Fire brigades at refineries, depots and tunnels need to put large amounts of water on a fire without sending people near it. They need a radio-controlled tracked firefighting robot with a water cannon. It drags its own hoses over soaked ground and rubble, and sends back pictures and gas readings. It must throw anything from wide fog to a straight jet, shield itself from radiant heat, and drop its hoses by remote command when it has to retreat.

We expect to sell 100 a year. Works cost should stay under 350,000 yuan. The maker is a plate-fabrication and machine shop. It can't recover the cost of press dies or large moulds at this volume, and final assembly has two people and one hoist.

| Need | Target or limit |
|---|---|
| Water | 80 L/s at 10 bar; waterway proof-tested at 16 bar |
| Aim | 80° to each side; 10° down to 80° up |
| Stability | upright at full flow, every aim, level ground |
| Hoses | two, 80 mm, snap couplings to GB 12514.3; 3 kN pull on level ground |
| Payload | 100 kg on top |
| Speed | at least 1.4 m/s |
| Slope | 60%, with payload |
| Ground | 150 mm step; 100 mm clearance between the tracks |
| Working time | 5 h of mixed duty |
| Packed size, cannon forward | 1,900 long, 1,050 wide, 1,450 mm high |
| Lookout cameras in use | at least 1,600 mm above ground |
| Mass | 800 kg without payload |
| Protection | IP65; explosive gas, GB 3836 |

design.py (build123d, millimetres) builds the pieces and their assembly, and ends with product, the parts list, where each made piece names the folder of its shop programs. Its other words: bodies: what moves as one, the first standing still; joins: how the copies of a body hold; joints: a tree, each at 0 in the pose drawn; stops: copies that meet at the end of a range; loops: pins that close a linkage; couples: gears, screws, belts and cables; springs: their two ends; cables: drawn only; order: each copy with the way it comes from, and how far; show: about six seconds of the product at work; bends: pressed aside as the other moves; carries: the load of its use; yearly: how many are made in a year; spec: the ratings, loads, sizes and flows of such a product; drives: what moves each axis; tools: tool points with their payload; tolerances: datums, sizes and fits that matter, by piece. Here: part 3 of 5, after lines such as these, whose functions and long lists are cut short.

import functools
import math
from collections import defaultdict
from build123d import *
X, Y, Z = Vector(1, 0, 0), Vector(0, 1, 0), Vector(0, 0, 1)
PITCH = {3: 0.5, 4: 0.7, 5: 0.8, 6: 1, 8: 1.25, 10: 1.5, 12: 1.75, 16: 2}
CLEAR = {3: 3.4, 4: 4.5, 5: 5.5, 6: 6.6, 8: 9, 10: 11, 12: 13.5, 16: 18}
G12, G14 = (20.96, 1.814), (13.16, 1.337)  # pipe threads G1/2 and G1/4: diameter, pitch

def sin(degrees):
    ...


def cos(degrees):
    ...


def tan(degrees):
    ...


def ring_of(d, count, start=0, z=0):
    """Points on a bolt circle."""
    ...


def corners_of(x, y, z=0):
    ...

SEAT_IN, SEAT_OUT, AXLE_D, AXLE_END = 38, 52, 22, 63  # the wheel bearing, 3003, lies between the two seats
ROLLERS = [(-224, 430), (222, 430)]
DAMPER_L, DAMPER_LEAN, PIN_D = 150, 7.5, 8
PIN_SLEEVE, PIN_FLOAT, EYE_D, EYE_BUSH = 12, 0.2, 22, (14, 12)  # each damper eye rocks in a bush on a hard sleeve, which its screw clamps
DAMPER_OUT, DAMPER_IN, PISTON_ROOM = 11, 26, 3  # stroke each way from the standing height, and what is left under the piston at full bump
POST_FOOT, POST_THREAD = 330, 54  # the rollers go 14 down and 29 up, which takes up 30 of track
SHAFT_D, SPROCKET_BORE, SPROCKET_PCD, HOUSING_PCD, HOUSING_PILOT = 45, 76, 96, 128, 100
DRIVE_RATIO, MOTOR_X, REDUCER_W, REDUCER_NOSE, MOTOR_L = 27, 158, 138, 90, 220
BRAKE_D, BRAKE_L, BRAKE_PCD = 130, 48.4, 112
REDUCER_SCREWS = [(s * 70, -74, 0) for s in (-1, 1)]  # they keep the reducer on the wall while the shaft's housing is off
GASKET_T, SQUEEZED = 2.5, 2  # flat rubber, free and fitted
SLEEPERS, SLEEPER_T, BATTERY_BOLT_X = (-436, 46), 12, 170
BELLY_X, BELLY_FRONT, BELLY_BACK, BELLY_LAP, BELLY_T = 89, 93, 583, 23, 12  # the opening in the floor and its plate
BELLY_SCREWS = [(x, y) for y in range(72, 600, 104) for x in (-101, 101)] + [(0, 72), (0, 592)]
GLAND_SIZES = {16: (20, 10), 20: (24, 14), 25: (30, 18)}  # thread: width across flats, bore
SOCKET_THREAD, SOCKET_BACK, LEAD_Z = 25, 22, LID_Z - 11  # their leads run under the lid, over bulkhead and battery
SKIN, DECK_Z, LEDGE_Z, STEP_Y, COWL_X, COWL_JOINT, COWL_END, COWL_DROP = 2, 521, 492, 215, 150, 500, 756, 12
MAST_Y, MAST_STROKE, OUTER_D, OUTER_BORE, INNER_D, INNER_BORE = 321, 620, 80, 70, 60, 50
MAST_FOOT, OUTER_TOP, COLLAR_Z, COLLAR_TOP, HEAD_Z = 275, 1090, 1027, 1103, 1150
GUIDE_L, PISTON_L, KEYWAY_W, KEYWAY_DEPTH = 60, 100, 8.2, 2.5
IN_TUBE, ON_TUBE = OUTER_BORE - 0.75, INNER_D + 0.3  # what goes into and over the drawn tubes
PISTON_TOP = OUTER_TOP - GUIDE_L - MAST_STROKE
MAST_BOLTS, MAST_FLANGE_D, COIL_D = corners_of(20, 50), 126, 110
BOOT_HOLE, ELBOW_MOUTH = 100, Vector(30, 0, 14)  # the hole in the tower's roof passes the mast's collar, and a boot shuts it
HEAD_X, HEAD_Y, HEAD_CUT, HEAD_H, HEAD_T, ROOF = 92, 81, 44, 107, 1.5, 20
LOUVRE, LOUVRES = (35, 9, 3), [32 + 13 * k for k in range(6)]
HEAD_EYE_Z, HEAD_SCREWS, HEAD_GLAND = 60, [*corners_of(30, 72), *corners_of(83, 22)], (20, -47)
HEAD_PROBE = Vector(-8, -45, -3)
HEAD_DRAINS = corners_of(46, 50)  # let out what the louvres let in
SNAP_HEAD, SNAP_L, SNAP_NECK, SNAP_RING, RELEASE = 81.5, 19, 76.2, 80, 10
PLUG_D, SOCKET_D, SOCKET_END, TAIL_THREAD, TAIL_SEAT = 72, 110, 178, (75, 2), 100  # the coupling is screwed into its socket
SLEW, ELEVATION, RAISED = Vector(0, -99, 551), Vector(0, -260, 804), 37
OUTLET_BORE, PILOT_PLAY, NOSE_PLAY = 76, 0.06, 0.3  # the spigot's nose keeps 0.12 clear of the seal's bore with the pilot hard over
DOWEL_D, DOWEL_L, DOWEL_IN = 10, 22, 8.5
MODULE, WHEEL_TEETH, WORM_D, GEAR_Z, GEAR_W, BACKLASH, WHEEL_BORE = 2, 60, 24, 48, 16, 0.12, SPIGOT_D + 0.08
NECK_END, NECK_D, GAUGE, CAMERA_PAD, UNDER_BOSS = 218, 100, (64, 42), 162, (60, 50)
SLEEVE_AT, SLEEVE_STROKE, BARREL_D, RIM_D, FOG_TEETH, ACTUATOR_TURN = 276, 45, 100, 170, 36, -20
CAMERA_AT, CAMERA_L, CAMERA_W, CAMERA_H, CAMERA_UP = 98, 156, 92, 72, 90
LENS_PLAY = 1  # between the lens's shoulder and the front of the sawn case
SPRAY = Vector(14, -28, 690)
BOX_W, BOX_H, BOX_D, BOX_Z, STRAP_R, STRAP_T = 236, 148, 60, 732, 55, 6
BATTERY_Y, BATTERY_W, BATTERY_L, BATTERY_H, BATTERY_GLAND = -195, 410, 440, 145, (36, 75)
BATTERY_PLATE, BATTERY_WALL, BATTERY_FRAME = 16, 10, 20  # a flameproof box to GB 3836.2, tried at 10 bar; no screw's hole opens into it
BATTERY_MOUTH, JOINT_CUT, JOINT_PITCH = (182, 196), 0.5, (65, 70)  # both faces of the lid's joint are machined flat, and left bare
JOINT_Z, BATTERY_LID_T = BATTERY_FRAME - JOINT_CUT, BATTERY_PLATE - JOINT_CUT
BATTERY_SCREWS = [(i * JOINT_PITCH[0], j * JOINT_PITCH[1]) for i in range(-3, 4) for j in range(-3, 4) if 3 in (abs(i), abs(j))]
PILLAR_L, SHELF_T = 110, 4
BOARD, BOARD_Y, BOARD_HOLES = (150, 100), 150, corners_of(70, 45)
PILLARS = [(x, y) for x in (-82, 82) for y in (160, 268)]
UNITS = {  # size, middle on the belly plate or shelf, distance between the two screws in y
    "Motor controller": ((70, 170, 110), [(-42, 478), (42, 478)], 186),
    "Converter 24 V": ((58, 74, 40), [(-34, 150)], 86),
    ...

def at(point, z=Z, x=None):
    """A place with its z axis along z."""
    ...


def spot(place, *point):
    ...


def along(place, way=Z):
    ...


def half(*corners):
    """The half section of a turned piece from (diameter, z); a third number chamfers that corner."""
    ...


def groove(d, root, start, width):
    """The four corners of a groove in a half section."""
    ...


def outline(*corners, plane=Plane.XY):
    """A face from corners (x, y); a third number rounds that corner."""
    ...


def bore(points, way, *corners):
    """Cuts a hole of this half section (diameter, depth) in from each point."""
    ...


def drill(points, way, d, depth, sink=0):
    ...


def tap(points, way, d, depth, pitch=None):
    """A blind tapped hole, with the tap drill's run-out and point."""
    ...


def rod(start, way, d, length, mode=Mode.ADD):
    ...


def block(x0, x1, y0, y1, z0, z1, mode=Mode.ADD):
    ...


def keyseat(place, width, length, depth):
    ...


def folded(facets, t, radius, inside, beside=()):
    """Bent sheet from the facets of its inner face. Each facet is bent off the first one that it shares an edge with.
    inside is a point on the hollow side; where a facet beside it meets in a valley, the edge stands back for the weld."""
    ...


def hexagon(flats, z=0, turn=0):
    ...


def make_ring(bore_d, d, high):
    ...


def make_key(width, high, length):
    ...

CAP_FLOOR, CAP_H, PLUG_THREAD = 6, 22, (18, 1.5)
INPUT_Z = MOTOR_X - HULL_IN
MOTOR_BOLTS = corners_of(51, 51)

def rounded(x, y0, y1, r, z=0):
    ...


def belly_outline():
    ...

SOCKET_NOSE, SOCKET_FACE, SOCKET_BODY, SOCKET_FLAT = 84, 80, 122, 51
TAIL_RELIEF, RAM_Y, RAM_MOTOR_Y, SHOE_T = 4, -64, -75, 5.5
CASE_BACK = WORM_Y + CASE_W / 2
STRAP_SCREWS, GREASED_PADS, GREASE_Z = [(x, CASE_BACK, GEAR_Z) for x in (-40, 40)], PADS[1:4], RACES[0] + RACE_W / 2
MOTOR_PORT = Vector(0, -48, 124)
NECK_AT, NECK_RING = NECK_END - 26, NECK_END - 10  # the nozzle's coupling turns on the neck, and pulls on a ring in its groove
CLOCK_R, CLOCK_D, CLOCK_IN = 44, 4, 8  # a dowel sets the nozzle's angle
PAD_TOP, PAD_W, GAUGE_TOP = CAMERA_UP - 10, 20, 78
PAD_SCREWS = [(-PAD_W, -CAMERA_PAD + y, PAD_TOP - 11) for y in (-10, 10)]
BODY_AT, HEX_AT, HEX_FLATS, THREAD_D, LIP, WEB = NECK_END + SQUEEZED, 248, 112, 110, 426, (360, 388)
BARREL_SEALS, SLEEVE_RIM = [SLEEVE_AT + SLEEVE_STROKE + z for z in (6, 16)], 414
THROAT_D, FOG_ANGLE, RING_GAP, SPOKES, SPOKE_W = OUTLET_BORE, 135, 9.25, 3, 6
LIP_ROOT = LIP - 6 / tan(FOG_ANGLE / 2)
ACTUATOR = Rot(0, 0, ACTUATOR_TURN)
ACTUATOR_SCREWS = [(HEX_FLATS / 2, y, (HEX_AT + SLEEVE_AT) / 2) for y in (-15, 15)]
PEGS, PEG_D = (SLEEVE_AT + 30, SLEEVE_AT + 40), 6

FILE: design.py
RAM_X, RAM_Z, ACTUATOR_PORT = 72, SLEEVE_AT + 20, Vector(114, -44, 372)
LUG_Z, LUG_L, LUG_W = SLEEVE_AT + 74, 40, 14


COUPLING_D, COUPLING_AT, NOTCH_L = 122, NECK_AT + 1, 11


def make_nozzle_coupling():
    """A swivel nut, which draws the nozzle on to its gasket without turning it. Its notches take a hook spanner."""
    with BuildPart() as coupling:
        revolve(half((NECK_D + 0.3, COUPLING_AT, 0.5), (COUPLING_D, COUPLING_AT, 2), (COUPLING_D, HEX_AT - 4, 2), (THREAD_D, HEX_AT - 4, 1), (THREAD_D, BODY_AT + 4), (THREAD_D + 1, BODY_AT + 4),
                     (THREAD_D + 1, NECK_RING), (NECK_D + 0.3, NECK_RING)))
        drill(ring_of(COUPLING_D, 4, 0, COUPLING_AT), Z, 9, NOTCH_L)
    return coupling.part


def make_nozzle_gasket():
    with BuildPart() as gasket:
        add(make_ring(OUTLET_BORE, NECK_D, GASKET_T))
        drill([(0, CLOCK_R, 0)], Z, CLOCK_D, GASKET_T)
    return gasket.part


def make_clock_dowel():
    with BuildPart() as dowel:
        revolve(half((0, 0), (CLOCK_D, 0, 0.4), (CLOCK_D, 2 * CLOCK_IN, 0.4), (0, 2 * CLOCK_IN)))
    return dowel.part


def web_windows():
    """33 cm2 between the spokes that carry the baffle."""
    with BuildSketch(Plane.XY.offset(WEB[0])) as windows:
        Circle(THROAT_D / 2 - 0.5)
        Circle(13, mode=Mode.SUBTRACT)
        with PolarLocations(THROAT_D / 4, SPOKES):
            Rectangle(THROAT_D / 2, SPOKE_W, mode=Mode.SUBTRACT)
        fillet(windows.vertices(), 6.5)
    return windows.sketch


def make_nozzle_body():
    barrel = BARREL_D - 0.1
    with BuildPart() as body:
        revolve(half((THROAT_D, BODY_AT), (THREAD_D, BODY_AT, 1.5), *groove(THREAD_D, THREAD_D - 3, HEX_AT - 6, 5.9)[:2], (THREAD_D - 3, HEX_AT), (122, HEX_AT, 2), (122, SLEEVE_AT, 2), (barrel, SLEEVE_AT),
                     *(c for z in BARREL_SEALS for c in groove(barrel, BARREL_D - 4.7, z, 4)), (barrel, LIP, 2), (THROAT_D + 12, LIP), (THROAT_D, LIP_ROOT), (THROAT_D, WEB[1]), (16, WEB[1]), (16, WEB[0]), (THROAT_D, WEB[0])))
        drill([(0, CLOCK_R, BODY_AT)], Z, CLOCK_D, CLOCK_IN)
        extrude(Face(Wire.make_circle(70, Plane.XY.offset(HEX_AT))) - hexagon(HEX_FLATS, HEX_AT, 30 + ACTUATOR_TURN), SLEEVE_AT - HEX_AT, mode=Mode.SUBTRACT)
        extrude(web_windows(), WEB[1] - WEB[0], mode=Mode.SUBTRACT)
        tap([spot(ACTUATOR, *p) for p in ACTUATOR_SCREWS], along(ACTUATOR, -X), 5, 10)
    return body.part


def make_baffle():
    """The ring gap under it, 19.5 cm2, passes 80 l/s at 10 bar as a cone of fog."""
    edge = LIP_ROOT + RING_GAP
    with BuildPart() as baffle:
        revolve(half((0, WEB[0]), (16, WEB[0], 1.5), (16, WEB[1] - 5), (13, WEB[1] - 5), (13, WEB[1]), (24, WEB[1]), (24, edge - (THROAT_D - 24) / 2 / tan(FOG_ANGLE / 2)),
                     (THROAT_D, edge), (THROAT_D, LIP + 21, 1.5), (26, LIP + 21), (26, LIP + 22), (0, LIP + 22)))
        for s in (-1, 1):
            rod((0, s * 42, LIP + 11), Z, 26, 12, Mode.SUBTRACT)
        drill([(0, y, LIP + 22) for y in (-7, 0, 7)], -Z, 4, 5)
    return baffle.part


def make_pattern_sleeve():
    """Half way out, its teeth break up the cone; fully out, its bore stands 25 past the lip and turns the cone into a straight jet."""
    a, rim = SLEEVE_AT, SLEEVE_RIM
    grips = [c for k in range(5) for c in groove(RIM_D, RIM_D - 1.6, rim - 20 + 4 * k, 2)]
    with BuildPart() as sleeve:
        revolve(half((BARREL_D, a, 1.5), (116, a, 1.5), (116, a + 48), (146, a + 76), (152, a + 92), (152, rim - 23), (RIM_D, rim - 23, 1), *grips, (RIM_D, rim), (RIM_D - 8, rim), (RIM_D - 8, rim + 9),
                     (148, rim + 9), (130, rim - 3), (130, rim - 8), (BARREL_D, rim - 8, 0.5)))
        with Locations((0, 0, rim + 5)), PolarLocations(74, FOG_TEETH):
            Box(30, 6, 10, mode=Mode.SUBTRACT)
        drill([spot(ACTUATOR, 58, 0, z) for z in PEGS], along(ACTUATOR, -X), PEG_D, 4)
        keyseat(at((-76, 0, LUG_Z), X, Z), LUG_W, LUG_L, 20)
    return sleeve.part


def make_sleeve_lug():
    """A grip for handling the nozzle."""
    return make_key(LUG_W + 0.1, 17, LUG_L + 0.1)


def make_sleeve_actuator():
    x, z = HEX_FLATS / 2, (HEX_AT + SLEEVE_AT) / 2
    with BuildPart() as case:
        block(x, 100, -23, 23, z - 9, z + 11)
        block(x + 6, 100, -9, 9, RAM_Z - SLEEVE_STROKE - 15, RAM_Z)
        rod((110, 0, z - 4), Z, 52, 64)
        rod((ACTUATOR_PORT.X, 0, z + 60), Z, 44, 75)
        rod((91, -13, z + 46), (-cos(35), -sin(35), 0), 14, 11)  # the knob of its hand drive
        for p in ring_of(42, 2, 90):
            rod(Vector(p) + (110, 0, z - 4), -Z, 6, 3)
        rod(ACTUATOR_PORT, Y, 21, 30)
        drill([ACTUATOR_PORT], Y, 16, 14)
        bore([(RAM_X, 0, RAM_Z)], -Z, (10.1, 0), (10.1, 5), (13, 5), (13, 11 + SLEEVE_STROKE))
        bore(ACTUATOR_SCREWS, X, (CLEAR[5], 0), (CLEAR[5], 8), (10, 8), (10, 90))
    return case.part


def make_sleeve_rod():
    """The two pegs of its shoe slip into the sleeve, where the actuator's screws keep them."""
    z = RAM_Z - 11 - SLEEVE_STROKE
    with BuildPart() as ram:
        rod((RAM_X, 0, z), Z, 12.8, 6)
        rod((RAM_X, 0, z), Z, 10, PEGS[0] - z)
        block(58.2, 79, -7, 7, PEGS[0] - 5, PEGS[1] + 5)
        for z in PEGS:
            add(Solid.revolve(half((0, 0), (PEG_D - 0.06, 0, 0.4), (PEG_D - 0.06, 5), (0, 5)), 360, Axis.Z).moved(at((54.2, 0, z), X)))
    return ram.part


def make_pressure_gauge():
    with BuildPart() as gauge:
        revolve(half((0, -10), (G14[0], -10), (G14[0], 0), (18, 0), (18, 3), (58, 3, 2), (58, 18), (63, 18), (63, 26, 2), (54, 26), (54, 24), (0, 24)))
    return gauge.part


# The camera's z runs along the jet from its back plate; y is up from its underside
CAMERA_SCREWS = [(x, y, 0) for x in (-36, 36) for y in (14, CAMERA_H - 8)]
CAMERA_FEET = [(x, 0, CAMERA_PAD - CAMERA_AT + z) for x in (-33,) for z in (-26, 26)]
CAMERA_EYE, CAMERA_LEAD = Vector(0, 40, 0), Vector(-12, 0, 14)


def camera_section(z=0):
    w = CAMERA_W / 2
    return outline((8 - w, 0), (w - 8, 0), (w, 8), (w, CAMERA_H, 2), (-w, CAMERA_H, 2), (-w, 8), plane=Plane.XY.offset(z))


def camera_room():
    w = CAMERA_W / 2
    room = [(26, 6), (26, 22, 2), (w - 3, 22), (w - 3, CAMERA_H - 15), (29, CAMERA_H - 15, 2), (29, CAMERA_H - 3)]
    return outline(*room, *((-x, *rest) for x, *rest in room[::-1]))


def make_camera_case():
    with BuildPart() as case:
        extrude(camera_section(), CAMERA_L - 3)
        extrude(camera_room(), CAMERA_L, mode=Mode.SUBTRACT)
        tap(CAMERA_SCREWS, Z, 4, 10)
        drill([CAMERA_LEAD], Y, 16, 6)
        tap(CAMERA_FEET, Y, 5, 10)
    return case.part


def make_camera_front():
    with BuildPart() as plate:
        extrude(camera_section(), 3)
        drill([CAMERA_EYE], Z, 38, 3)
    return plate.part


def make_camera_back():
    with BuildPart() as plate:
        extrude(camera_section(), -3)
        drill([*CAMERA_SCREWS, *(CAMERA_EYE + X * s * 16 for s in (-1, 1))], -Z, CLEAR[4], 3)
    return plate.part


def make_camera_hood():
    ribs = [Vector(x, y, 0) for x, y in ((-37, 57), (-19, 67), (19, 67), (37, 57))]
    with BuildPart() as hood:
        add(folded([[ribs[k], ribs[k + 1], ribs[k + 1] + Z * b, ribs[k] + Z * a] for k, a, b in ((1, 30, 30), (0, 22, 30), (2, 30, 22))], 1.5, 6, (0, 0, 0)))
        fillet([e for e in hood.edges() if abs(e.length - 1.5) < 0.01 and abs(e.center().X) > 36 and e.center().Z > 20], 10)
    return hood.part


def make_thermal_camera():
    shoulder = CAMERA_L - 3 - LENS_PLAY
    with BuildPart() as core:
        block(-23, 23, -16, 23, 0, 90)
        revolve(half((0, 90), (42, 90), (42, shoulder), (37.6, shoulder), (37.6, CAMERA_L - 1), (20, CAMERA_L + 0.5), (0, CAMERA_L + 1)))
        tap([(s * 16, 0, 0) for s in (-1, 1)], Z, 4, 9)
    return core.part


def make_camera_bracket():
    """An angle between the elbow's pad and the camera, in the camera's coordinates."""
    middle, x, y = CAMERA_PAD - CAMERA_AT, -PAD_W - 3, -3
    rib = [Vector(x, PAD_TOP - CAMERA_UP - 20, middle), Vector(x, y, middle), Vector(-48, y, middle)]
    with BuildPart() as bracket:
        add(folded([[a - Z * 36, b - Z * 36, b + Z * 36, a + Z * 36] for a, b in zip(rib, rib[1:])], 3, 3, (-100, -100, middle)))
        drill([(x, z - CAMERA_UP, -y - CAMERA_AT) for x, y, z in PAD_SCREWS], -X, CLEAR[6], 3)
        drill(CAMERA_FEET, -Y, CLEAR[5], 3)
    return bracket.part


# ---------------------------------------------------------------- Cooling spray and junction box
SPRAY_VALVE_Z, VALVE_L = 872, 86


def make_spray_elbow():
    with BuildPart() as elbow:
        rod((0, -27, 0), Y, G12[0], 12)
        rod((0, -15, 0), Y, 26, 15)
        revolve(half((0, -14), (28, -14, 4), (28, 28), (0, 28)))
        bore([(0, 0, 28)], -Z, (G12[0], 0), (G12[0], 15), (15, 15), (15, 36))
        drill([(0, -27, 0)], Y, 15, 27)
    return elbow.part


RISER_L = SPRAY_VALVE_Z - SPRAY.Z - 4


def make_spray_riser():
    return make_ring(15, G12[0], RISER_L)


def make_spray_valve():
    with BuildPart() as valve:
        rod((0, 0, 0), Z, 31, VALVE_L)
        for z in (0, VALVE_L - 20):
            extrude(hexagon(32, z), 20)
        rod((0, 0, 42), X, 38, 48)
        rod((48, 0, 42), X, 16, 50)
        rod((22, 0, 42), X, 52, 8)
        for y, z, _ in ring_of(45, 4, 45):
            rod((30, y, 42 + z), X, 6, 5)
        rod((0, 0, VALVE_L - 28), Y, 20, 26)
        bore([(0, 0, 0)], Z, (G12[0], 0), (G12[0], 15), (14, 15), (14, VALVE_L - 15), (G12[0], VALVE_L - 15), (G12[0], VALVE_L))
        bore([(0, 26, VALVE_L - 28)], -Y, (G14[0], 0), (G14[0], 11), (8, 11), (8, 26))
    return valve.part


def make_spray_coil():
    with BuildPart() as coil:
        revolve(half((16, 0), (54, 0, 2), (54, 58, 4), (0, 58), (0, 50), (16, 50)))
    return coil.part


def make_spray_head():
    with BuildPart() as head:
        revolve(half((14, -12), (G12[0], -12), (G12[0], 0), (52, 0, 2), *groove(52, 50, 10, 1), (52, 24), (64, 26), (64, 30), (52, 32), *groove(52, 50, 62, 1), (52, 100, 4), (36, 100), (36, 110),
                     (68, 110, 2), (68, 122), (65, 123), (68, 124), (68, 138, 3), (40, 138), (14, 120)))
        drill([(0, -26, 45)], Y, 4, 2)
    return head.part


def make_fan_nozzle():  # the second spray
    with BuildPart() as fan:
        revolve(half((6, -9), (G14[0], -9), (G14[0], 0), (15, 0), (15, 16, 3), (3, 16), (3, 10), (6, 8)))
        extrude(hexagon(17), 7)
        drill([(0, 0, 0)], Z, 6, 8)
    return fan.part


BOX_Y = SLEW.Y + CASE_BACK + STRAP_T
BOX_SCREWS, BOX_LID_SCREWS = corners_of(40, 40), corners_of(BOX_W / 2 - 8, BOX_H / 2 - 8)
BOX_PORTS = [*((at((-BOX_W / 2, y, 28), -X), d) for y, d in ((-44, 25), (-8, 16), (24, 16))), *((at((x, BOX_H / 2, 28), Y), 16) for x in (-90, -56))]


def make_box_strap():
    """Drawn as (x, z) about the junction box's middle."""
    low = SLEW.Z + GEAR_Z - BOX_Z
    with BuildPart() as strap:
        extrude(rounded(STRAP_R, low - 20, STRAP_R, 8), STRAP_T)
        drill([(x, low, 0) for x, *_ in STRAP_SCREWS], Z, CLEAR[6], STRAP_T)
        drill(BOX_SCREWS, Z, 6, STRAP_T)
    return strap.part


def make_riser_stay():
    """Stands out from the strap, round the spray's riser."""
    reach = BOX_Y - STRAP_T - SPRAY.Y
    with BuildPart() as stay:
        extrude(outline((-18, -18, 12), (18, -18, 12), (18, reach), (-18, reach)), STRAP_T)
        drill([(0, 0, 0)], Z, G12[0] + 0.6, STRAP_T)
    return stay.part


def make_junction_box():
    w, h = BOX_W / 2, BOX_H / 2
    with BuildPart() as box:
        extrude(outline((-w, -h, 3), (w, -h, 3), (w, h, 3), (-w, h, 3)), BOX_D - 4)
        with BuildSketch(Plane.XY.offset(4)):
            Rectangle(BOX_W - 8, BOX_H - 8)
            with Locations(*BOX_LID_SCREWS):
                Rectangle(14, 14, mode=Mode.SUBTRACT)
        extrude(amount=BOX_D, mode=Mode.SUBTRACT)
        rod((90, h, 20), Y, 9, 3)  # its earth screw
        rod((90, h, 20), Y, 5, 8)
        drill(BOX_SCREWS, Z, CLEAR[6], 4)
        tap([(x, y, BOX_D - 4) for x, y, _ in BOX_LID_SCREWS], -Z, 4, 10)
        for place, d in BOX_PORTS:
            drill([place.position], -along(place), d, 4)
    return box.part


def make_junction_lid():
    with BuildPart() as lid:
        with BuildSketch():
            RectangleRounded(BOX_W, BOX_H, 3)
        extrude(amount=4)
        drill(BOX_LID_SCREWS, Z, CLEAR[4], 4)
    return lid.part


# ---------------------------------------------------------------- Mast; z is the robot's
GUIDE_Z, KEY_Z, PISTON_Z = OUTER_TOP - GUIDE_L, OUTER_TOP - 22, PISTON_TOP - PISTON_L
INNER_FOOT, INNER_TOP = PISTON_TOP - 40, HEAD_Z - 14
FOOT_SEAL_Z, LIP_SEAL_Z = MAST_FOOT + 25, MAST_FOOT + 24  # an O-ring and a lip seal shut the mast off from the hull
RELIEF_D, RELIEF_Z, RELIEF_LEAD = OUTER_BORE + 1.6, MAST_FOOT + 16, 2.5  # the O-ring passes the screws' holes unsqueezed, and a cone leads it into the bore
FOOT_PINS, COLLAR_PINS, NECK_PINS, PISTON_PINS = (90, 210, 330), (258, 282, 90), (30, 150, 270), (30, 150, 270)
FOOT_PIN_Z, COLLAR_PIN_Z, NECK_PIN_Z, PISTON_PIN_Z = MAST_FOOT + 12, GUIDE_Z + 10, INNER_TOP - 12, INNER_FOOT + 20


def radial(d, angles, z):
    """Points on a diameter, each with the way inward."""
    return [(Vector(d / 2 * cos(a), d / 2 * sin(a), z), Vector(-cos(a), -sin(a), 0)) for a in angles]


def make_outer_tube():
    with BuildPart() as tube:
        revolve(half((RELIEF_D, MAST_FOOT, 0.5), (OUTER_D, MAST_FOOT), (OUTER_D, OUTER_TOP), (OUTER_BORE, OUTER_TOP), (OUTER_BORE, RELIEF_Z + RELIEF_LEAD), (RELIEF_D, RELIEF_Z)))
        for p, way in radial(OUTER_D, FOOT_PINS, FOOT_PIN_Z):
            drill([p], way, CLEAR[5], 6, 11.8)
        for p, way in radial(OUTER_D, COLLAR_PINS, COLLAR_PIN_Z):
            drill([p], way, 5, 6)
    return tube.part


def make_inner_tube():
    with BuildPart() as tube:
        revolve(half((INNER_BORE, INNER_FOOT), (INNER_D, INNER_FOOT), (INNER_D, INNER_TOP), (INNER_BORE, INNER_TOP)))
        keyseat(at((INNER_D / 2, 0, (INNER_FOOT + INNER_TOP + 55) / 2), X, Z), KEYWAY_W, INNER_TOP - INNER_FOOT - 35, KEYWAY_DEPTH)
        for p, way in radial(INNER_D, NECK_PINS, NECK_PIN_Z):
            drill([p], way, 6.2, 6)
        for p, way in radial(INNER_D, PISTON_PINS, PISTON_PIN_Z):
            drill([p], way, 6, 6)
        drill([(-INNER_D / 2, 0, PISTON_TOP + 6)], X, 5, 6)  # the mast breathes through this hole and the vent in the head's floor
    return tube.part


def make_mast_flange():
    with BuildPart() as flange:
        revolve(half((OUTER_D + 0.2, 0), (MAST_FLANGE_D, 0), (MAST_FLANGE_D, 8, 1), (92, 8), (92, 20), (OUTER_D + 0.2, 20)))
        drill(MAST_BOLTS, Z, CLEAR[6], 8)
    return flange.part


def make_mast_gasket():
    with BuildPart() as gasket:
        add(make_ring(OUTER_D + 1, MAST_FLANGE_D, GASKET_T))
        drill(MAST_BOLTS, Z, CLEAR[6], GASKET_T)
    return gasket.part


def make_mast_foot():
    z = MAST_FOOT
    with BuildPart() as foot:
        revolve(half((24, z - 14), (OUTER_D, z - 14, 1), (OUTER_D, z), (IN_TUBE, z), *groove(IN_TUBE, OUTER_BORE - 4.7, FOOT_SEAL_Z, 4), (IN_TUBE, PISTON_Z, 1), (34.985, PISTON_Z, 0.5),
                     *groove(34.985, 37, z + 20, 1.6)[::-1], (34.985, z + 10), (30, z + 10), (30, z - 8), (24, z - 8)))
        for p, way in radial(OUTER_BORE, FOOT_PINS, FOOT_PIN_Z):
            tap([p], way, 5, 10)
        tap(ring_of(66, 4, 45, z - 14), Z, 4, 9)
    return foot.part


def make_mast_motor():
    with BuildPart() as motor:
        revolve(half((10.1, -3), (23.9, -3), (23.9, 0), (76, 0), (76, 5), (52, 5), (52, 116, 2), (0, 116), (0, 14), (10.1, 14)))
        drill(ring_of(66, 4, 45), Z, CLEAR[4], 5)
    return motor.part


def make_mast_motor_shaft():
    with BuildPart() as shaft:
        rod((0, 0, -10), Z, 10, 23.8)
        block(-4.2, 4.2, -2.5, 2.5, -19, -10)
    return shaft.part


def make_lead_screw():
    z = MAST_FOOT
    with BuildPart() as screw:
        revolve(half((0, z - 3), (17, z - 3, 0.5), *groove(17, 16.2, z + 8.9, 1.1), (17, z + 20), (22, z + 20), (22, z + 33, 1), (15.9, z + 33), (15.9, PISTON_Z + MAST_STROKE + 50, 1), (0, PISTON_Z + MAST_STROKE + 50)))
        block(-9, 9, -2.55, 2.55, z - 3, z + 6, Mode.SUBTRACT)
    return screw.part


def make_lead_nut():
    with BuildPart() as nut:
        revolve(half((16, 0), (48, 0), (48, 8), (28, 8), (28, 36), (16, 36)))
        drill(ring_of(38, 4, 45), Z, CLEAR[4], 8)
    return nut.part


def make_mast_piston():
    z = PISTON_Z
    with BuildPart() as piston:
        revolve(half((50, z), (IN_TUBE, z, 1), (IN_TUBE, PISTON_TOP, 1), (ON_TUBE, PISTON_TOP), (ON_TUBE, INNER_FOOT), (28.1, INNER_FOOT), (28.1, z + 14), (50, z + 14)))
        tap(ring_of(38, 4, 45, z + 14), Z, 4, 14)
        for p, way in radial(OUTER_BORE, PISTON_PINS, PISTON_PIN_Z):
            drill([p], way, 6, 6)
    return piston.part


def make_mast_guide():
    with BuildPart() as guide:
        revolve(half((ON_TUBE, GUIDE_Z, 1), (IN_TUBE, GUIDE_Z, 1), (IN_TUBE, OUTER_TOP), (OUTER_D, OUTER_TOP), (OUTER_D, OUTER_TOP + 4), (ON_TUBE, OUTER_TOP + 4, 1)))
        keyseat(at((OUTER_BORE / 2, 0, KEY_Z), X, Z), 8.05, 28.05, 8)
        for p, way in radial(OUTER_BORE, COLLAR_PINS, COLLAR_PIN_Z):
            drill([p], way, 5.2, 6)
    return guide.part


def make_mast_collar():
    with BuildPart() as collar:
        revolve(half((OUTER_D + 0.2, COLLAR_Z), (88, COLLAR_Z, 1), (88, COLLAR_TOP, 2), (INNER_D + 1, COLLAR_TOP), (INNER_D + 1, COLLAR_TOP - 4), (68, COLLAR_TOP - 4), (68, OUTER_TOP + 4), (OUTER_D + 0.2, OUTER_TOP + 4)))
        for p, way in radial(88, COLLAR_PINS, COLLAR_PIN_Z):
            drill([p], way, CLEAR[5], 5)
    return collar.part


def make_mast_wiper():
    """Grips the inner tube; its nose shuts the keyway."""
    tight = 0.4
    with BuildPart() as wiper:
        add(make_ring(INNER_D - 2 * tight, 68, 5))
        block(INNER_D / 2 - KEYWAY_DEPTH - tight, INNER_D / 2, -(KEYWAY_W + tight) / 2, (KEYWAY_W + tight) / 2, 0, 5)
    return wiper.part


def make_mast_boot():
    """Stretched 6% over the outer tube, it grips the tower's roof; its web takes up the cover's error."""
    lip = OUTER_D - 4.5
    with BuildPart() as boot:
        revolve(half((lip, 9), (lip, 3), (92, 0), (92, -4.5), (106, -4.5, 1), (106, -SKIN), (BOOT_HOLE, -SKIN), (BOOT_HOLE, 0), (110, 0), (110, 2.5, 1), (96, 2.5), (90, 9)))
    return boot.part


def make_head_neck():
    with BuildPart() as neck:
        revolve(half((ON_TUBE, INNER_TOP - 25, 1), (72, INNER_TOP - 25, 1), (72, INNER_TOP - 2), (75, INNER_TOP - 2), (75, HEAD_Z - 3), (30, HEAD_Z - 3), (30, INNER_TOP), (ON_TUBE, INNER_TOP)))
        for p, way in radial(72, NECK_PINS, NECK_PIN_Z):
            drill([p], way, 6, 7)
        tap(ring_of(48, 4, 45, HEAD_Z - 3), -Z, 5, 7)
    return neck.part


# The head's z starts at the top of its floor
def octagon(inset=0, z=0):
    x, y, cut = HEAD_X - inset, HEAD_Y - inset, HEAD_CUT - inset * (2 - math.sqrt(2))
    points = [Vector(-x, cut - y, z), Vector(cut - x, -y, z), Vector(x - cut, -y, z), Vector(x, cut - y, z)]
    return points + [Vector(-p.X, -p.Y, z) for p in points]


def flat_of(points):
    return Face(Wire.make_polygon(points))


def louvre_places():
    low = octagon()
    return [at((a + b) / 2 + Z * z, (b - a).cross(Z), b - a) for a, b in ((low[0], low[1]), (low[2], low[3])) for z in LOUVRES]


def head_eyes():
    return [at((0, -HEAD_Y - HEAD_T, HEAD_EYE_Z), -Y, X), at((HEAD_X + HEAD_T, 0, HEAD_EYE_Z), X, Y)]


def head_wall():
    """Half of the eight-sided shell."""
    low, high = octagon(), octagon(0, HEAD_H)
    return folded([[low[k], low[k + 1], high[k + 1], high[k]] for k in (1, 0, 2, 3)], HEAD_T, HEAD_T, (0, 0, 50))


def make_head_shell():
    long, wide, rise = LOUVRE
    lip = -wide / 2

    def hood(z):
        return loft([outline((-long / 2, lip), (long / 2, lip), (long / 2, wide / 2), (-long / 2, wide / 2), plane=Plane.XY.offset(z)),
                     outline((rise - long / 2, lip), (long / 2 - rise, lip), (long / 2 - rise, lip + 0.02), (rise - long / 2, lip + 0.02), plane=Plane.XY.offset(z + rise))], ruled=True, mode=Mode.PRIVATE)

    with BuildPart() as shell:
        add(head_wall())
        outer, inner = hood(HEAD_T).solid(), hood(0).solid()
        add([outer.moved(place) for place in louvre_places()])
        add([inner.moved(place) for place in louvre_places()], mode=Mode.SUBTRACT)
        for place in head_eyes():
            drill([place.position], -along(place), 12.5, HEAD_T)
    return shell.part


def make_head_roof():
    top, low = octagon(ROOF, ROOF + 1), octagon()
    with BuildPart() as roof:
        add(folded([top, *([top[k - 1], top[k], low[k], low[k - 1]] for k in range(8))], HEAD_T, HEAD_T, (0, 0, -50)))
    return roof.part


def make_head_ring():
    with BuildPart() as ring:
        extrude(outline(*((p.X, p.Y, 3) for p in octagon(0.03))), 4)
        extrude(outline(*((p.X, p.Y, 3) for p in octagon(17))), 4, mode=Mode.SUBTRACT)
        drill(HEAD_SCREWS, Z, 4, 4)
    return ring.part


GAS_SCREWS = [(s * 50, 0, 0) for s in (-1, 1)]


def make_head_floor():
    with BuildPart() as floor:
        extrude(flat_of(octagon(-1)), -3)
        drill([*HEAD_SCREWS, *GAS_SCREWS], -Z, CLEAR[4], 3)
        drill(ring_of(48, 4, 45), -Z, CLEAR[5], 3)
        drill([(*HEAD_GLAND, 0)], -Z, 16.2, 3)
        drill([(0, 0, 0)], -Z, 12.2, 3)
        drill(HEAD_DRAINS, -Z, 8, 3)
        drill([HEAD_PROBE], Z, 6, 3)
    return floor.part


def make_air_probe():
    with BuildPart() as probe:
        revolve(half((0, -8), (6, -8), (6, 0), (4, 0), (4, 27), (8, 27), (8, 33), (4, 33), (4, 41, 1), (0, 41)))
        extrude(hexagon(9), 4)
    return probe.part


def make_gas_module():
    with BuildPart() as module:
        block(-58, 58, -38, 38, 8, 44)
        block(HEAD_GLAND[0] - 10, HEAD_GLAND[0] + 10, HEAD_GLAND[1] - 8, -38, 14, 44)
        for p in GAS_SCREWS:
            rod(p, Z, 14, 8)
        for x, y in ((x, y) for x in (-36, 0, 36) for y in (-18, 18)):
            rod((x, y, 44), Z, 22, 22)
        tap(GAS_SCREWS, Z, 4, 10)
    return module.part


# ---------------------------------------------------------------- Lamps, sensors and switches; z points out of the panel
def make_head_camera():
    with BuildPart() as camera:
        loft([outline((-11, -13, 3), (11, -13, 3), (11, 12, 3), (-11, 12, 3)), outline((-8, -9, 3), (8, -9, 3), (9, 11, 3), (-9, 11, 3), plane=Plane.XY.offset(11))])
        rod((0, 0, 11), Z, 9, 1.5)
        rod((0, 0, 0), -Z, 12, 12)
    return camera.part


def make_headlamp():
    with BuildPart() as lamp:
        revolve(half((0, -16), (20, -16), (20, 0), (52, 0, 2), (52, 30, 2), (44, 30), (44, 24), (0, 24)))
    return lamp.part


def dome(d, z, straight, high):
    with BuildPart() as glass:
        with BuildSketch(Plane.XZ):
            with BuildLine():
                Polyline((0, z + straight + high), (0, z), (d / 2, z), (d / 2, z + straight))
                RadiusArc((d / 2, z + straight), (0, z + straight + high), -(d * d / 4 + high * high) / 2 / high)
            make_face()
        revolve(axis=Axis.Z)
    return glass.part


def make_headlamp_lens():
    return dome(43.9, 24, 6, 15)


def make_beacon():
    with BuildPart() as beacon:
        revolve(half((0, -16), (20, -16), (20, 0), (94, 0, 2), (94, 70), (0, 70)))
    return beacon.part


def make_beacon_dome():
    return dome(94, 70, 52, 46)


def make_sensor_bezel():
    with BuildPart() as bezel:
        with BuildSketch():
            SlotOverall(101, 37)
            SlotOverall(88.6, 24.6, mode=Mode.SUBTRACT)
        extrude(amount=6)
    return bezel.part


def make_range_sensor():
    with BuildPart() as sensor:
        with BuildSketch():
            SlotOverall(88, 24)
        extrude(amount=7)
        rod((0, 0, 0), -Z, 15, 20)
        for x, d in ((-31, 9), (-15, 13), (18, 10), (32, 6)):
            drill([(x, 0, 7)], -Z, d, 1)
        drill([(s * 34, 0, 0) for s in (-1, 1)], Z, 4, 5)
    return sensor.part


def make_nose_camera():
    with BuildPart() as camera:
        block(-27, 27, -23, 23, 0, 6)
        rod((0, 0, 0), -Z, 25, 30)
        drill([(0, 0, 6)], -Z, 16, 0.4)
        drill([(s * 21, 0, 0) for s in (-1, 1)], Z, 4, 5)
    return camera.part


def make_antenna():
    with BuildPart() as antenna:
        revolve(half((0, -12), (12, -12), (12, 0), (26, 0), (26, 5), (16, 5), (16, 28), *(c for k in range(5) for c in groove(14, 11, 30 + 5 * k, 2)), (16, 56), (16, 90), (15, 92), (15, 448, 2), (0, 448)))
    return antenna.part


def make_button(head, high):
    with BuildPart() as button:
        revolve(half((0, -34), (21, -34), (21, -14), (22, -14), (22, 0), (29, 0), (29, 7), (head, 7), (head, high, high / 4), (0, high)))
    return button.part


def make_reset_button():
    with BuildPart() as button:
        revolve(half((0, -24), (11, -24), (11, -12), (12, -12), (12, 0), (16, 0), (16, 5), (7, 5), (7, 11), (15, 15), (15, 19, 1), (0, 19)))
    return button.part


def make_charge_socket():
    with BuildPart() as socket:
        revolve(half((0, -22), (20, -22), (20, -14), (22, -14), (22, 0), (32, 0), (32, 4), (26, 4), (26, 8), (30, 8), (30, 24, 2), (0, 24)))
    return socket.part


def make_grommet():
    with BuildPart() as grommet:
        revolve(half((36, -4), (50, -4), (50, -SKIN), (44, -SKIN), (44, 0), (58, 0), (58, 3, 1), (36, 3)))
    return grommet.part


def make_bush(cable_d, hole, wall):
    with BuildPart() as bush:
        revolve(half((cable_d, -wall), (hole + 1.2, -wall, 1), (hole + 1.2, 0), (hole + 4, 0), (hole + 4, 3, 1), (cable_d, 3)))
    return bush.part


# ---------------------------------------------------------------- Battery box and electronics
BATTERY_FEET = [(s * BATTERY_BOLT_X, y - BATTERY_Y, 0) for s in (-1, 1) for y in SLEEPERS]
MODULE_SCREWS = [(x, y, 0) for x in (-70, 70) for y in (-178, 178)]
MODULE_X = 92


def make_battery_base():
    with BuildPart() as base:
        block(-BATTERY_W / 2, BATTERY_W / 2, BATTERY_FEET[0][1] - 14, BATTERY_FEET[1][1] + 14, 0, BATTERY_PLATE)
        drill(BATTERY_FEET, Z, CLEAR[8], BATTERY_PLATE)
        tap([(s * MODULE_X + x, y, BATTERY_PLATE) for s in (-1, 1) for x, y, _ in MODULE_SCREWS], -Z, 6, 8)
    return base.part


def make_battery_wall():
    """A side and an end of the box, welded inside and out."""
    x, y = BATTERY_W / 2 - 3 - BATTERY_WALL, BATTERY_L / 2 - 1 - BATTERY_WALL
    rib = [Vector(x, -y, 0), Vector(x, y, 0), Vector(-x, y, 0)]
    with BuildPart() as wall:
        add(folded([[a, b, b + Z * BATTERY_H, a + Z * BATTERY_H] for a, b in zip(rib, rib[1:])], BATTERY_WALL, 16, (0, 0, 0)))
        drill([(s * BATTERY_GLAND[0], y, BATTERY_GLAND[1]) for s in (-1, 1)], Y, 20, BATTERY_WALL)
    return wall.part


def battery_top(high):
    with BuildSketch() as top:
        RectangleRounded(BATTERY_W, BATTERY_L + 4, 10)
    extrude(top.sketch, high)

def battery_mouth(play=0):
    x, y = (v - play for v in BATTERY_MOUTH)
    return rounded(x, -y, y, 6)


def make_battery_frame():
    with BuildPart() as frame:
        battery_top(JOINT_Z)
        extrude(battery_mouth(), JOINT_Z, mode=Mode.SUBTRACT)
        tap([(x, y, JOINT_Z) for x, y in BATTERY_SCREWS], -Z, 8, 12)
    return frame.part


def make_battery_lid():
    """Long eye bolts in place of its corner screws lift the battery."""
    with BuildPart() as lid:
        battery_top(BATTERY_LID_T)
        extrude(battery_mouth(1), -JOINT_CUT)
        drill([(x, y, 0) for x, y in BATTERY_SCREWS], Z, CLEAR[8], BATTERY_LID_T)
    return lid.part


def make_cell_module():
    with BuildPart() as module:
        block(-86, 86, -188, 188, 0, 6)
        for k in range(8):
            block(-86, 86, -168 + 42 * k + 0.5, -168 + 42 * k + 41.5, 6, 146)
            for s in (-1, 1):
                rod((s * 60, -147 + 42 * k, 146), Z, 16, 6)
        for k in range(7):
            block((-1) ** k * 60 - 9, (-1) ** k * 60 + 9, -156 + 42 * k, -96 + 42 * k, 152, 155)
        block(-35, 35, -120, 120, 146, 160)
        for x, y, z in corners_of(MODULE_X - BATTERY_GLAND[0], 167, BATTERY_GLAND[1]):
            rod((x, y, z), Y * y, 14, 22)
        drill(MODULE_SCREWS, Z, CLEAR[6], 6)
    return module.part


def unit_screws(name):
    return [(0, s * UNITS[name][2] / 2, 0) for s in (-1, 1)]


def make_unit(name):
    """An electrical unit in its case, with a foot at each end and terminals on top."""
    (w, length, high), _, span = UNITS[name]
    with BuildPart() as unit:
        block(-w / 2, w / 2, -span / 2 - 6, span / 2 + 6, 0, 3)
        extrude(outline(*((x * w / 2, y * length / 2, 4) for x, y in ((-1, -1), (1, -1), (1, 1), (-1, 1)))), high)
        for s in (-1, 1):
            rod((s * w / 4, 0, high), Z, 9, 9)
        drill(unit_screws(name), Z, CLEAR[4], 3)
    return unit.part


def make_belly_plate():
    """Carries the power electrics and takes their heat outside."""
    with BuildPart() as plate:
        extrude(belly_outline(), -BELLY_T)
        drill([(x, y, -BELLY_T) for x, y in BELLY_SCREWS], Z, CLEAR[6], BELLY_T, 13.8)
        tap([(x, y + v, 0) for name, (_, places, _) in UNITS.items() if name != "Radio" for x, y in places for _, v, _ in unit_screws(name)], -Z, 4, 7)
    return plate.part


def make_isolator():
    """z points out of the hull's back wall."""
    with BuildPart() as switch:
        revolve(half((0, -46), (56, -46, 3), (56, 0), (22, 0), (22, 18), (14, 18), (14, 24), (0, 24)))
        block(-10, 10, -3, 3, 24, 46)
        for s in (-1, 1):
            rod((s * 14, 0, -46), -Z, 10, 14)
    return switch.part


def make_shelf():
    """Hangs under the lid with the board and the radios, and comes out with it."""
    with BuildPart() as shelf:
        extrude(rounded(PILLARS[-1][0] + 8, BOARD_Y - BOARD[1] / 2 - 4, PILLARS[-1][1] + 8, 6), SHELF_T)
        drill([(x, y, 0) for x, y in PILLARS], Z, CLEAR[6], SHELF_T)
        drill([(x, y + v, 0) for x, y in UNITS["Radio"][1] for _, v, _ in unit_screws("Radio")], Z, 4, SHELF_T)
        drill([(x, BOARD_Y + y, 0) for x, y, _ in BOARD_HOLES], Z, 3, SHELF_T)
    return shelf.part


def make_standoff(d, flats, length, stud):
    with BuildPart() as standoff:
        extrude(hexagon(flats), length)
        rod((0, 0, 0), -Z, d, stud)
        drill([(0, 0, length)], -Z, d, 2 * d)
    return standoff.part


def make_control_board():
    with BuildPart() as board:
        block(-BOARD[0] / 2, BOARD[0] / 2, -BOARD[1] / 2, BOARD[1] / 2, 0, 1.6)
        drill(BOARD_HOLES, Z, 3.2, 1.6)
    return board.part


# ---------------------------------------------------------------- Parts list
RED, GREY, BLACK, ANODISED = "#dc1a20 paint", "#9eafba paint", "#17181a paint", "black anodised"
STEEL, C45, SHEET, STAINLESS, ALU, CAST = "mild steel S235", "steel C45", "steel DC01", "stainless steel 304", "aluminium 6061-T6", "aluminium A356"
TUBE_ALU, SHEET_ALU, ACETAL = "aluminium 6063-T6", "aluminium 5052-H32", "acetal (POM)"
PIECES = {}


def made(material, finish, *names, **more):
    for name in names:
        PIECES[name] = {"folder": name.lower().replace(" ", "_"), "material": material, "finish": finish, **more}


def bought(name, what, material="steel", finish="steel", grams=None, **more):
    PIECES[name] = {"bought": what, "material": material, "finish": finish, **({"grams": grams} if grams else {}), **more}


def thread(male, d, start, end, pitch=None):
    return {"male": male, "d": d, "pitch": pitch or PITCH[d], "from": list(start), "to": list(end)}


def tapped(points, way, d, depth, pitch=None):
    return [thread(False, d, p, Vector(p) + way * depth, pitch) for p in points]


def stud(d, length, pitch=None, z=0):
    return [thread(True, d, (0, 0, z), (0, 0, z - length), pitch)]


made("structural steel S355", "#4c555b paint", "Hull side")
made(STEEL, "#4c555b paint", "Hull floor", "Bulkhead", "Sleeper", "Bracket pad", "Shaft housing")
made(STEEL, GREY, "Bow", "Bow plate", "Hull rim", "Lid", "Tab pad", "Battery base", "Battery wall", "Battery frame", "Battery lid")
made("rubber NBR", "black rubber", "Lid gasket", "Belly gasket", "Mast gasket", "Mast wiper")
made("rubber EPDM", "black rubber", "Flange gasket", "Nozzle gasket")
made(C45, "bronze", "Road wheel", "Idler", "Top roller", "Hub cap", "Roller cap", "Pivot cap", "Swing arm", "Rocker", "Roller bracket")
made("alloy steel 42CrMo4", "nickel", "Pivot stub", "Output shaft")
made(C45, "nickel", "Axle", "Roller post", "Sprocket hub", "Shaft cap")
made(C45, "steel", "Spring seat", "Sprocket")
made(STEEL, "nickel", "Jack lug")
made("alloy steel 42CrMo4", "steel", "Worm")
made("spring steel", BLACK, "Coil spring", "Rocker spring")
made(SHEET, RED, "Nose mask", "Bonnet", "Left wing", "Right wing", "Deck", "Deck ring", "Pipe cowl", "Tail cowl", "Cowl end", "Left ledge", "Right ledge", "Step plate", "Tower hood", "Tower back", "Tower side", "Stop side", "Tower hatch", "Head shell", "Head roof")
made(SHEET, GREY, "Left front skirt", "Right front skirt", "Left side skirt", "Right side skirt", "Left blister", "Right blister", "Blister nose", "Tail plate", "Left lamp well", "Right lamp well", "Left tower cheek", "Right tower cheek", "Cover tab")
made(STEEL, RED, "Head ring", "Head floor", "Deck bearer", "Hatch frame", "Box strap", "Riser stay", "Sensor bezel")
made(STAINLESS, "stainless steel", "Feed pipe", "Manifold pot", "Manifold bottom", "Manifold foot", "Pipe saddle", "Manifold flange")
made(STAINLESS, RED, "Inlet socket", "Swivel spigot")
made("stainless steel 420", "stainless steel", "Arm sleeve", "Seat sleeve", "Seal sleeve")
made(ALU, ANODISED, "Hose tail", "Release collar", "Worm cover", "Nozzle coupling", "Mast collar", "Head neck")
made(ALU, BLACK, "Mast flange")
made(ALU, RED, "Monitor base", "Swivel housing", "Boss cap")
made(CAST, RED, "Slew elbow", "Return bend", "Outlet elbow")
made("phosphor bronze", "bronze", "Worm wheel")
made(ALU, "#3d3f3e anodised", "Nozzle body", "Pattern sleeve", "Sleeve lug", "Baffle")
made(TUBE_ALU, BLACK, "Outer tube", "Camera case")
made(TUBE_ALU, ANODISED, "Inner tube")
made(SHEET_ALU, BLACK, "Camera front", "Camera back", "Camera hood")
made("structural steel S355", BLACK, "Camera bracket")
made(ALU, "aluminium", "Mast foot")
made(SHEET_ALU, "aluminium", "Belly plate", "Shelf")
made(ACETAL, "white plastic", "Mast piston", "Mast guide")
made("FR4", "green plastic", "Control board")
PIECES["Axle"]["threads"] = [thread(True, 16, (0, 0, s * AXLE_END), (0, 0, s * (SEAT_OUT + 2)), 1.5) for s in (-1, 1)]
PIECES["Roller post"]["threads"] = tapped([(0, 0, POST_FOOT - ROLLERS[0][1])], Z, 12, POST_THREAD)
PIECES["Hose tail"]["threads"] = [thread(True, TAIL_THREAD[0], (0, 0, TAIL_SEAT), (0, 0, SOCKET_FACE), TAIL_THREAD[1])]
PIECES["Inlet socket"]["threads"] = [thread(False, TAIL_THREAD[0], (0, 0, SOCKET_FACE), (0, 0, TAIL_SEAT - TAIL_RELIEF), TAIL_THREAD[1])]
PIECES["Nozzle coupling"]["threads"] = [thread(False, THREAD_D, (0, 0, HEX_AT - 4), (0, 0, BODY_AT + 4), 2)]
PIECES["Nozzle body"]["threads"] = [thread(True, THREAD_D, (0, 0, BODY_AT), (0, 0, HEX_AT - 6), 2), thread(False, 16, (0, 0, WEB[1]), (0, 0, WEB[0]))]
PIECES["Baffle"]["threads"] = [thread(True, 16, (0, 0, WEB[0]), (0, 0, WEB[1] - 5))]

bought("Track", "rubber track 150 x 60 x 48, steel cores and aramid cords", "rubber", "#26292f rubber", 21000)
for ring, grams in (("inner", 0.35), ("outer", 0.65)):
    bought(f"Wheel bearing {ring}", "double-row ball bearing 3003-2RS, 17 x 35 x 14", grams=55 * grams)
    bought(f"Swivel bearing {ring}", "crossed roller bearing, series 18, sealed, 100 x 125 x 13", grams=400 * grams)
    bought(f"Worm bearing {ring}", "angular contact ball bearing 7002-2RS, 15 x 32 x 9", grams=30 * grams)
    bought(f"Mast bearing {ring}", "ball bearing 6003-2RS, 17 x 35 x 10", grams=39 * grams)
bought("Taper cup", "taper roller bearing 30209, 45 x 85 x 20.75", grams=158)
bought("Taper cone", "taper roller bearing 30209, 45 x 85 x 20.75", grams=322)
bought("Pivot bush", "flanged sintered bush 25 x 32 x 19.5, flange 39 x 3.5", "sintered bronze", "bronze")
bought("Washer M8", "ISO7089 M8", finish="stainless steel")
bought("Clinch nut", "CLINCH M4", finish="zinc steel")
bought("Large washer", "large washer ISO 7093 M12, 37 x 3", "stainless steel", "stainless steel")
bought("Pivot circlip", "shaft circlip DIN 471 25 x 1.2", "spring steel", "blackened steel", flexible=True)
bought("Swivel circlip", "spiral retaining ring 100 x 1.2, shaft clip", "stainless spring steel 301", "stainless steel", flexible=True)
bought("Mast circlip", "shaft circlip DIN 471 17 x 1", "spring steel", "blackened steel", flexible=True)
bought("Foot circlip", "bore circlip DIN 472 35 x 1.5", "spring steel", "blackened steel", flexible=True)
bought("Valve circlip", "bore circlip DIN 472 70 x 2.5", "stainless spring steel 301", "stainless steel", flexible=True)
bought("Swivel dowel", f"dowel pin ISO 8735 {DOWEL_D} m6 x {DOWEL_L}, with a thread to draw it", "stainless steel", RED)
bought("Nozzle dowel", f"ISO2338 {CLOCK_D}x{2 * CLOCK_IN}", finish="stainless steel")
bought("Stop screw", "set screw with dog point ISO 4028 M8 x 20", "stainless steel", "stainless steel", threads=stud(8, 16))
bought("Tow eye", "eye bolt DIN 580 M16, 700 kg", finish=RED, threads=stud(16, 27))
bought("Lifting eye", "eye bolt DIN 580 M10, 230 kg", finish="zinc steel", threads=stud(10, 17))
bought("Cap plug", "screw plug M18 x 1.5 with grease nipple", finish="zinc steel", threads=stud(PLUG_THREAD[0], 5, PLUG_THREAD[1]))
bought("Vent", "membrane vent M12 x 1.5, IP68, with O-ring", "stainless steel", "stainless steel", threads=stud(12, 8, 1.5))
bought("Vent nut", "lock nut for cable glands M12 x 1.5", "brass", "nickel", threads=tapped([(0, 0, 0)], Z, 12, 3, 1.5))
DAMPER = f"coil-over damper, {DAMPER_L} between eyes, {DAMPER_OUT + DAMPER_IN + PISTON_ROOM} stroke, 2.5 N s/mm, with PTFE-lined bushes {PIN_SLEEVE} and polyurethane stops to order"
bought("Bump stop", DAMPER, "rubber", "black rubber")
bought("Rocker stop", DAMPER, "rubber", "black rubber")
bought("Stop sleeve", DAMPER, finish="zinc steel")
bought("Eye bush", DAMPER, "bronze", "bronze")
bought("Damper body", DAMPER, finish="black paint", grams=240, threads=stud(26, 30, 1.5, 61))
bought("Preload ring", "spring preload ring M26 x 1.5", finish="black paint", threads=tapped([(0, 0, 0)], -Z, 26, 6, 1.5))
bought("Damper rod", DAMPER, finish="black paint", grams=130)
bought("Shaft nut", "self-locking shaft nut GUK 45 x 1.5", threads=tapped([(0, 0, 0)], Z, SHAFT_D, 13, 1.5))
bought("Shaft seal", "rotary shaft seal 60 x 85 x 8, type AS, stainless spring", "rubber NBR", "black rubber")
bought("Bonded seal", "bonded seal washer 10.7 x 16 x 1.5", finish="zinc steel")
bought("Housing O-ring", "O-ring 96.8 x 2", "rubber NBR", "black rubber")
bought("Swivel O-ring", "O-ring 91.3 x 3", "rubber EPDM", "black rubber")
bought("Sleeve O-ring", "O-ring 95.3 x 3", "rubber EPDM", "black rubber")
bought("Tail O-ring", "O-ring 71 x 3", "rubber EPDM", "black rubber")
bought("Mast O-ring", "O-ring 65 x 3", "rubber NBR", "black rubber")
bought("Mast seal", "rotary shaft seal 22 x 35 x 7", "rubber NBR", "black rubber")
for name, size in (("Hub key", "14 x 9 x 56"), ("Reducer key", "12 x 8 x 80"), ("Wheel key", "6 x 6 x 32"), ("Mast key", "8 x 7 x 28"), ("Post key", "8 x 7 x 70")):
    bought(name, f"parallel key DIN 6885 A {size}")
REDUCER, MOTOR, BRAKE = f"helical-bevel reducer {DRIVE_RATIO}:1, 600 N m, hollow shaft 40", "brushless motor 48 V 4 kW, 3000 rpm", "spring-applied holding brake size 10, 23 N m, 24 V 30 W, bore 19"
bought("Reducer case", REDUCER, "cast iron", "#5b7083 paint", 21000,
       threads=tapped(ring_of(HOUSING_PCD, 6, 0) + REDUCER_SCREWS, -Z, 10, 20) + tapped([(x, -REDUCER_NOSE, INPUT_Z + z) for x, z, _ in MOTOR_BOLTS], Y, 8, 18))
bought("Reducer output", REDUCER, grams=3000)
bought("Reducer input", REDUCER, grams=330)
bought("Drive stator", MOTOR, finish=BLACK, grams=12500, threads=tapped(ring_of(BRAKE_PCD, 3, 90, -MOTOR_L), Z, 6, 14))
bought("Drive rotor", MOTOR, grams=5000)
bought("Brake body", BRAKE, finish="zinc steel", grams=2400, threads=tapped(ring_of(66, 2, 0, BRAKE_L), -Z, 4, 10))
bought("Brake disc", BRAKE, grams=200)
bought("Encoder", "incremental encoder 1024 pulses, 5 V, hollow shaft 10", "aluminium", BLACK, 150)
GEARMOTOR, MAST_MOTOR = "flameproof planetary gear motor 24 V 2.9 A, 120 rpm, 3.4 N m, with multiturn absolute encoder, CAN", "planetary gear motor 24 V 1.7 A, 300 rpm, 0.8 N m, with encoder"
bought("Gearmotor case", GEARMOTOR, finish=BLACK, grams=2100, threads=tapped([MOTOR_PORT], Y, 16, 14, 1.5))
bought("Gearmotor shaft", GEARMOTOR, grams=30)
bought("Mast motor", MAST_MOTOR, finish="zinc steel", grams=900)
bought("Mast motor shaft", MAST_MOTOR, grams=17)
bought("Lead screw", "lead screw Tr16 x 4 with flanged nut, end machined", grams=900)
bought("Lead nut", "lead screw Tr16 x 4 with flanged nut, end machined", "bronze", "bronze", 200)
bought("Hand knob", "star knob 56, bore 10, with set screw hole", "PA6", "black plastic", 40, threads=tapped([(11, 0, 7)], -X, 4, 6))
for case, ram, what in (("Release case", "Release rod", f"linear actuator 24 V 1 A, 800 N, stroke {RELEASE}, IP67"), ("Sleeve actuator", "Sleeve rod", f"flameproof linear actuator 24 V 1.5 A, 800 N, stroke {SLEEVE_STROKE}, with potentiometer and hand drive")):
    bought(case, what, "aluminium", BLACK, 700)
    bought(ram, what, "stainless steel", BLACK, 60)
PIECES["Sleeve actuator"]["threads"] = tapped([ACTUATOR_PORT], Y, 16, 14, 1.5)
bought("Check valve", "twin-flap check valve cartridge 70, PN16, with its seal", "stainless steel", "stainless steel")
bought("Valve O-ring", PIECES["Check valve"]["bought"], "rubber EPDM", "black rubber")
bought("Drain valve", "automatic drain valve G1/4, PN16, open under 0.3 bar", "stainless steel", "stainless steel", threads=stud(G14[0], 8, G14[1]))
bought("Pressure gauge", "pressure gauge 63, 25 bar, back entry G1/4, with 4 to 20 mA transmitter", "stainless steel", "chrome", 180, threads=stud(G14[0], 10, G14[1]))
bought("Thermal camera", "thermal camera 640 x 512, 12 V 3 W, IP67", "aluminium", "#8792b0 plastic", 420, threads=tapped([(s * 16, 0, 0) for s in (-1, 1)], Z, 4, 9))
bought("Spray elbow", "street elbow G1/2", "stainless steel", "stainless steel", threads=[thread(True, G12[0], (0, -27, 0), (0, -15, 0), G12[1]), *tapped([(0, 0, 28)], -Z, G12[0], 15, G12[1])])
bought("Spray riser", "barrel nipple G1/2 x 178", "stainless steel", "stainless steel", threads=[thread(True, G12[0], (0, 0, a), (0, 0, b), G12[1]) for a, b in ((0, 16), (RISER_L, RISER_L - 16))])
bought("Spray valve", "flameproof solenoid valve G1/2, 24 V 12 W, 16 bar", "stainless steel", "stainless steel", 650,
       threads=tapped([(0, 0, 0)], Z, G12[0], 15, G12[1]) + tapped([(0, 0, VALVE_L)], -Z, G12[0], 15, G12[1]) + tapped([(0, 26, VALVE_L - 28)], -Y, G14[0], 11, G14[1]))
bought("Spray coil", PIECES["Spray valve"]["bought"], finish=BLACK, grams=350)
bought("Spray head", "water curtain nozzle G1/2, 110 degrees", "aluminium", BLACK, 520, threads=stud(G12[0], 12, G12[1]))
bought("Fan nozzle", "flat fan nozzle G1/4", "stainless steel", "stainless steel", threads=stud(G14[0], 9, G14[1]))
BOX = "cast aluminium junction box 236 x 148 x 60, IP66, with terminal strip"
bought("Junction box", BOX, "aluminium", RED, threads=tapped([(x, y, BOX_D - 4) for x, y, _ in BOX_LID_SCREWS], -Z, 4, 10) + [t for place, d in BOX_PORTS for t in tapped([place.position], -along(place), d, 4, 1.5)])
bought("Junction lid", "lid of the junction box, with its gasket", "aluminium", RED)
for size in GLAND_SIZES:
    bought(f"Gland M{size}", f"flameproof cable gland M{size} x 1.5, with O-ring and an insert to suit its cables", "brass", "nickel", threads=stud(size, 8, 1.5))
bought("Gland nut", "lock nut for cable glands M16 x 1.5", "brass", "nickel", threads=tapped([(0, 0, 0)], Z, 16, 3, 1.5))
bought("Elbow gland", "cable gland M16 x 1.5, 90 degrees, IP68, with O-ring", "brass", "nickel", threads=stud(16, 8, 1.5))
bought("Lid socket", "circular panel socket M23, 19 poles, 8 A, IP68 with or without its plug, with O-ring; each is keyed differently", "brass", "nickel", 70, threads=stud(SOCKET_THREAD, 10, 1.5) + stud(23, 12, 1, 18))
bought("Lid plug", "circular cable plug M23, 19 poles, IP68, with an insert to suit its cables", "brass", "nickel", 90, threads=tapped([(0, 0, 8)], Z, 23, 10, 1))
bought("Mast boot", f"rubber pipe grommet {OUTER_D} x {BOOT_HOLE}", "rubber EPDM", "black rubber")
bought("Bulkhead bush", "push-in rubber cable seal 12 x 22", "rubber", "black rubber")
bought("Grommet", "rubber grommet 36 x 44", "rubber", "black rubber")
bought("Camera bush", "push-in rubber cable seal 10 x 16", "rubber", "black rubber")
bought("Cable band", "stainless cable band 10 x 0.5, closed to 21", "stainless steel", "chrome", flexible=True)
bought("Conduit band", "stainless cable band 10 x 0.5, closed to 27", "stainless steel", "chrome", flexible=True)
bought("Gas module", "six-gas detector module with humidity and a Pt100 input, 24 V 4 W, CAN, IP66 behind PTFE membranes, with sealed plugs", "ABS", "grey plastic", 650, threads=tapped(GAS_SCREWS, Z, 4, 10))
bought("Air probe", "Pt100 air temperature probe 4 x 40, M6, IP67", "stainless steel", "stainless steel", threads=stud(6, 8))
bought("Head camera", "bolt-on video camera 24 V 1 W, M12, IP68", "zinc", BLACK, 35, threads=stud(12, 12))
bought("Headlamp", "LED spot lamp 24 V 10 W, IP67, M20 stem", "aluminium", BLACK, 170, threads=stud(20, 16, 1.5))
bought("Headlamp lens", "LED spot lamp 24 V 10 W, IP67, M20 stem", "glass", "chrome", 40)
bought("Beacon", "sounder beacon 24 V 5 W, IP66, M20 stem", "aluminium", RED, 600, threads=stud(20, 16, 1.5))
bought("Beacon dome", "sounder beacon 24 V 5 W, IP66, M20 stem", "glass", "clear", 250)
bought("Range sensor", "depth camera for obstacles, 24 V 3 W, CAN, IP67", "aluminium", BLACK, 45, threads=tapped([(s * 34, 0, 0) for s in (-1, 1)], Z, 4, 5))
bought("Nose camera", "driving camera 12 V 2 W, IP67", "aluminium", "#25272a plastic", 80, threads=tapped([(s * 21, 0, 0) for s in (-1, 1)], Z, 4, 5))
bought("Antenna", "glass-fibre whip antenna with spring foot, M12 stem", "PA6-GF30", "black plastic", 160, threads=stud(12, 12))
bought("Start button", "lit push button 22, 24 V, green, IP67 front and back, with panel seal and sealed plug", "PA6", "#7fe0b0 plastic", 45, threads=stud(22, 14, 1))
bought("Reset button", "push button 12, red, IP67 front and back, with panel seal and sealed plug", "PA6", "red plastic", 15, threads=stud(12, 12))
bought("Stop button", "emergency stop 22, two separate break contacts, IP67 front and back, with panel seal and sealed plug", "PA6", "red plastic", 55, threads=stud(22, 14, 1))
bought("Charge socket", "charging socket 22 with cap, 60 V 25 A, IP67, potted, with panel seal", "brass", "nickel", threads=stud(22, 14, 1))
bought("Isolator", "battery isolator switch 48 V 300 A, IP67, with panel seal, M22 stem", "PA6-GF30", "red plastic", 280, threads=stud(22, 18, 1, 18))
bought("Button nut", "panel nut M22 x 1", "brass", "nickel", threads=tapped([(0, 0, 0)], Z, 22, 4, 1))
bought("Cell module", "LiFePO4 module 25.6 V 110 Ah with protection board and thermistors", "aluminium", "#3b6fb5 plastic", 21000)
for name, what, grams in (("Motor controller", "brushless motor controller 48 V 200 A, CAN, with enable input and brake output", 2400), ("Converter 24 V", "DC converter 48 V to 24 V 20 A", 450),
                          ("Converter 12 V", "DC converter 48 V to 12 V 10 A", 300), ("Contactor", "contactor 48 V 400 A, coil 24 V, with precharge", 450),
                          ("Main fuse", "fuse 300 A 80 V in its holder", 150), ("Fuse box", "fuse box 58 V with minus bar and self-resetting electronic fuses, 15 A, 3 A and 25 A, the last behind an ideal diode", 60),
                          ("Tilt sensor", "two-axis inclinometer, CAN, 5 V", 70), ("Radio", "radio modem for data or video, 12 V 6 W, with diplexer", 160)):
    bought(name, what, "aluminium", "aluminium" if "er" in name else "black plastic", grams)
bought("Shelf pillar", f"hexagon standoff M6 x {PILLAR_L}, male and female", finish="zinc steel", threads=stud(6, 10) + tapped([(0, 0, PILLAR_L)], -Z, 6, 12))
bought("Board standoff", "hexagon standoff M3 x 8, male and female", "brass", "nickel", threads=stud(3, 4) + tapped([(0, 0, 8)], -Z, 3, 6))


# ---------------------------------------------------------------- Places, bodies and order of assembly
PLACES, BODIES, ORDER = defaultdict(list), defaultdict(list, hull=[]), []
JOINS, JOINTS, STOPS, BENDS, LOOPS, COUPLES, SPRINGS, DRIVES, BENCH = [], [], [], [], [], [], [], [], [ORDER]
SCREW_NAMES = {"ISO4762": "Cap screw", "ISO7380": "Button screw", "ISO10642": "Countersunk screw", "ISO4017": "Bolt", "ISO4026": "Set screw"}
HOME = Location()


def put(piece, places, body="hull"):
    """Lists copies of a piece, and gives their names."""
    names = []
    for place in places if isinstance(places, list) else [places]:
        PLACES[piece].append(place)
        names.append(f"{piece}-{len(PLACES[piece])}")
    BODIES[body] += names
    return names


def bring(names, way, travel, then=None):
    """They come from this way; then is a further move on the way out, where that isn't straight."""
    way = Vector(way).normalized()
    how = {"from": list(way), "travel": travel} if then is None else {"path": [list(way * travel), list(then)]}
    BENCH[-1].append({"put": names, **(how if BENCH[-1] else {})})
    return names
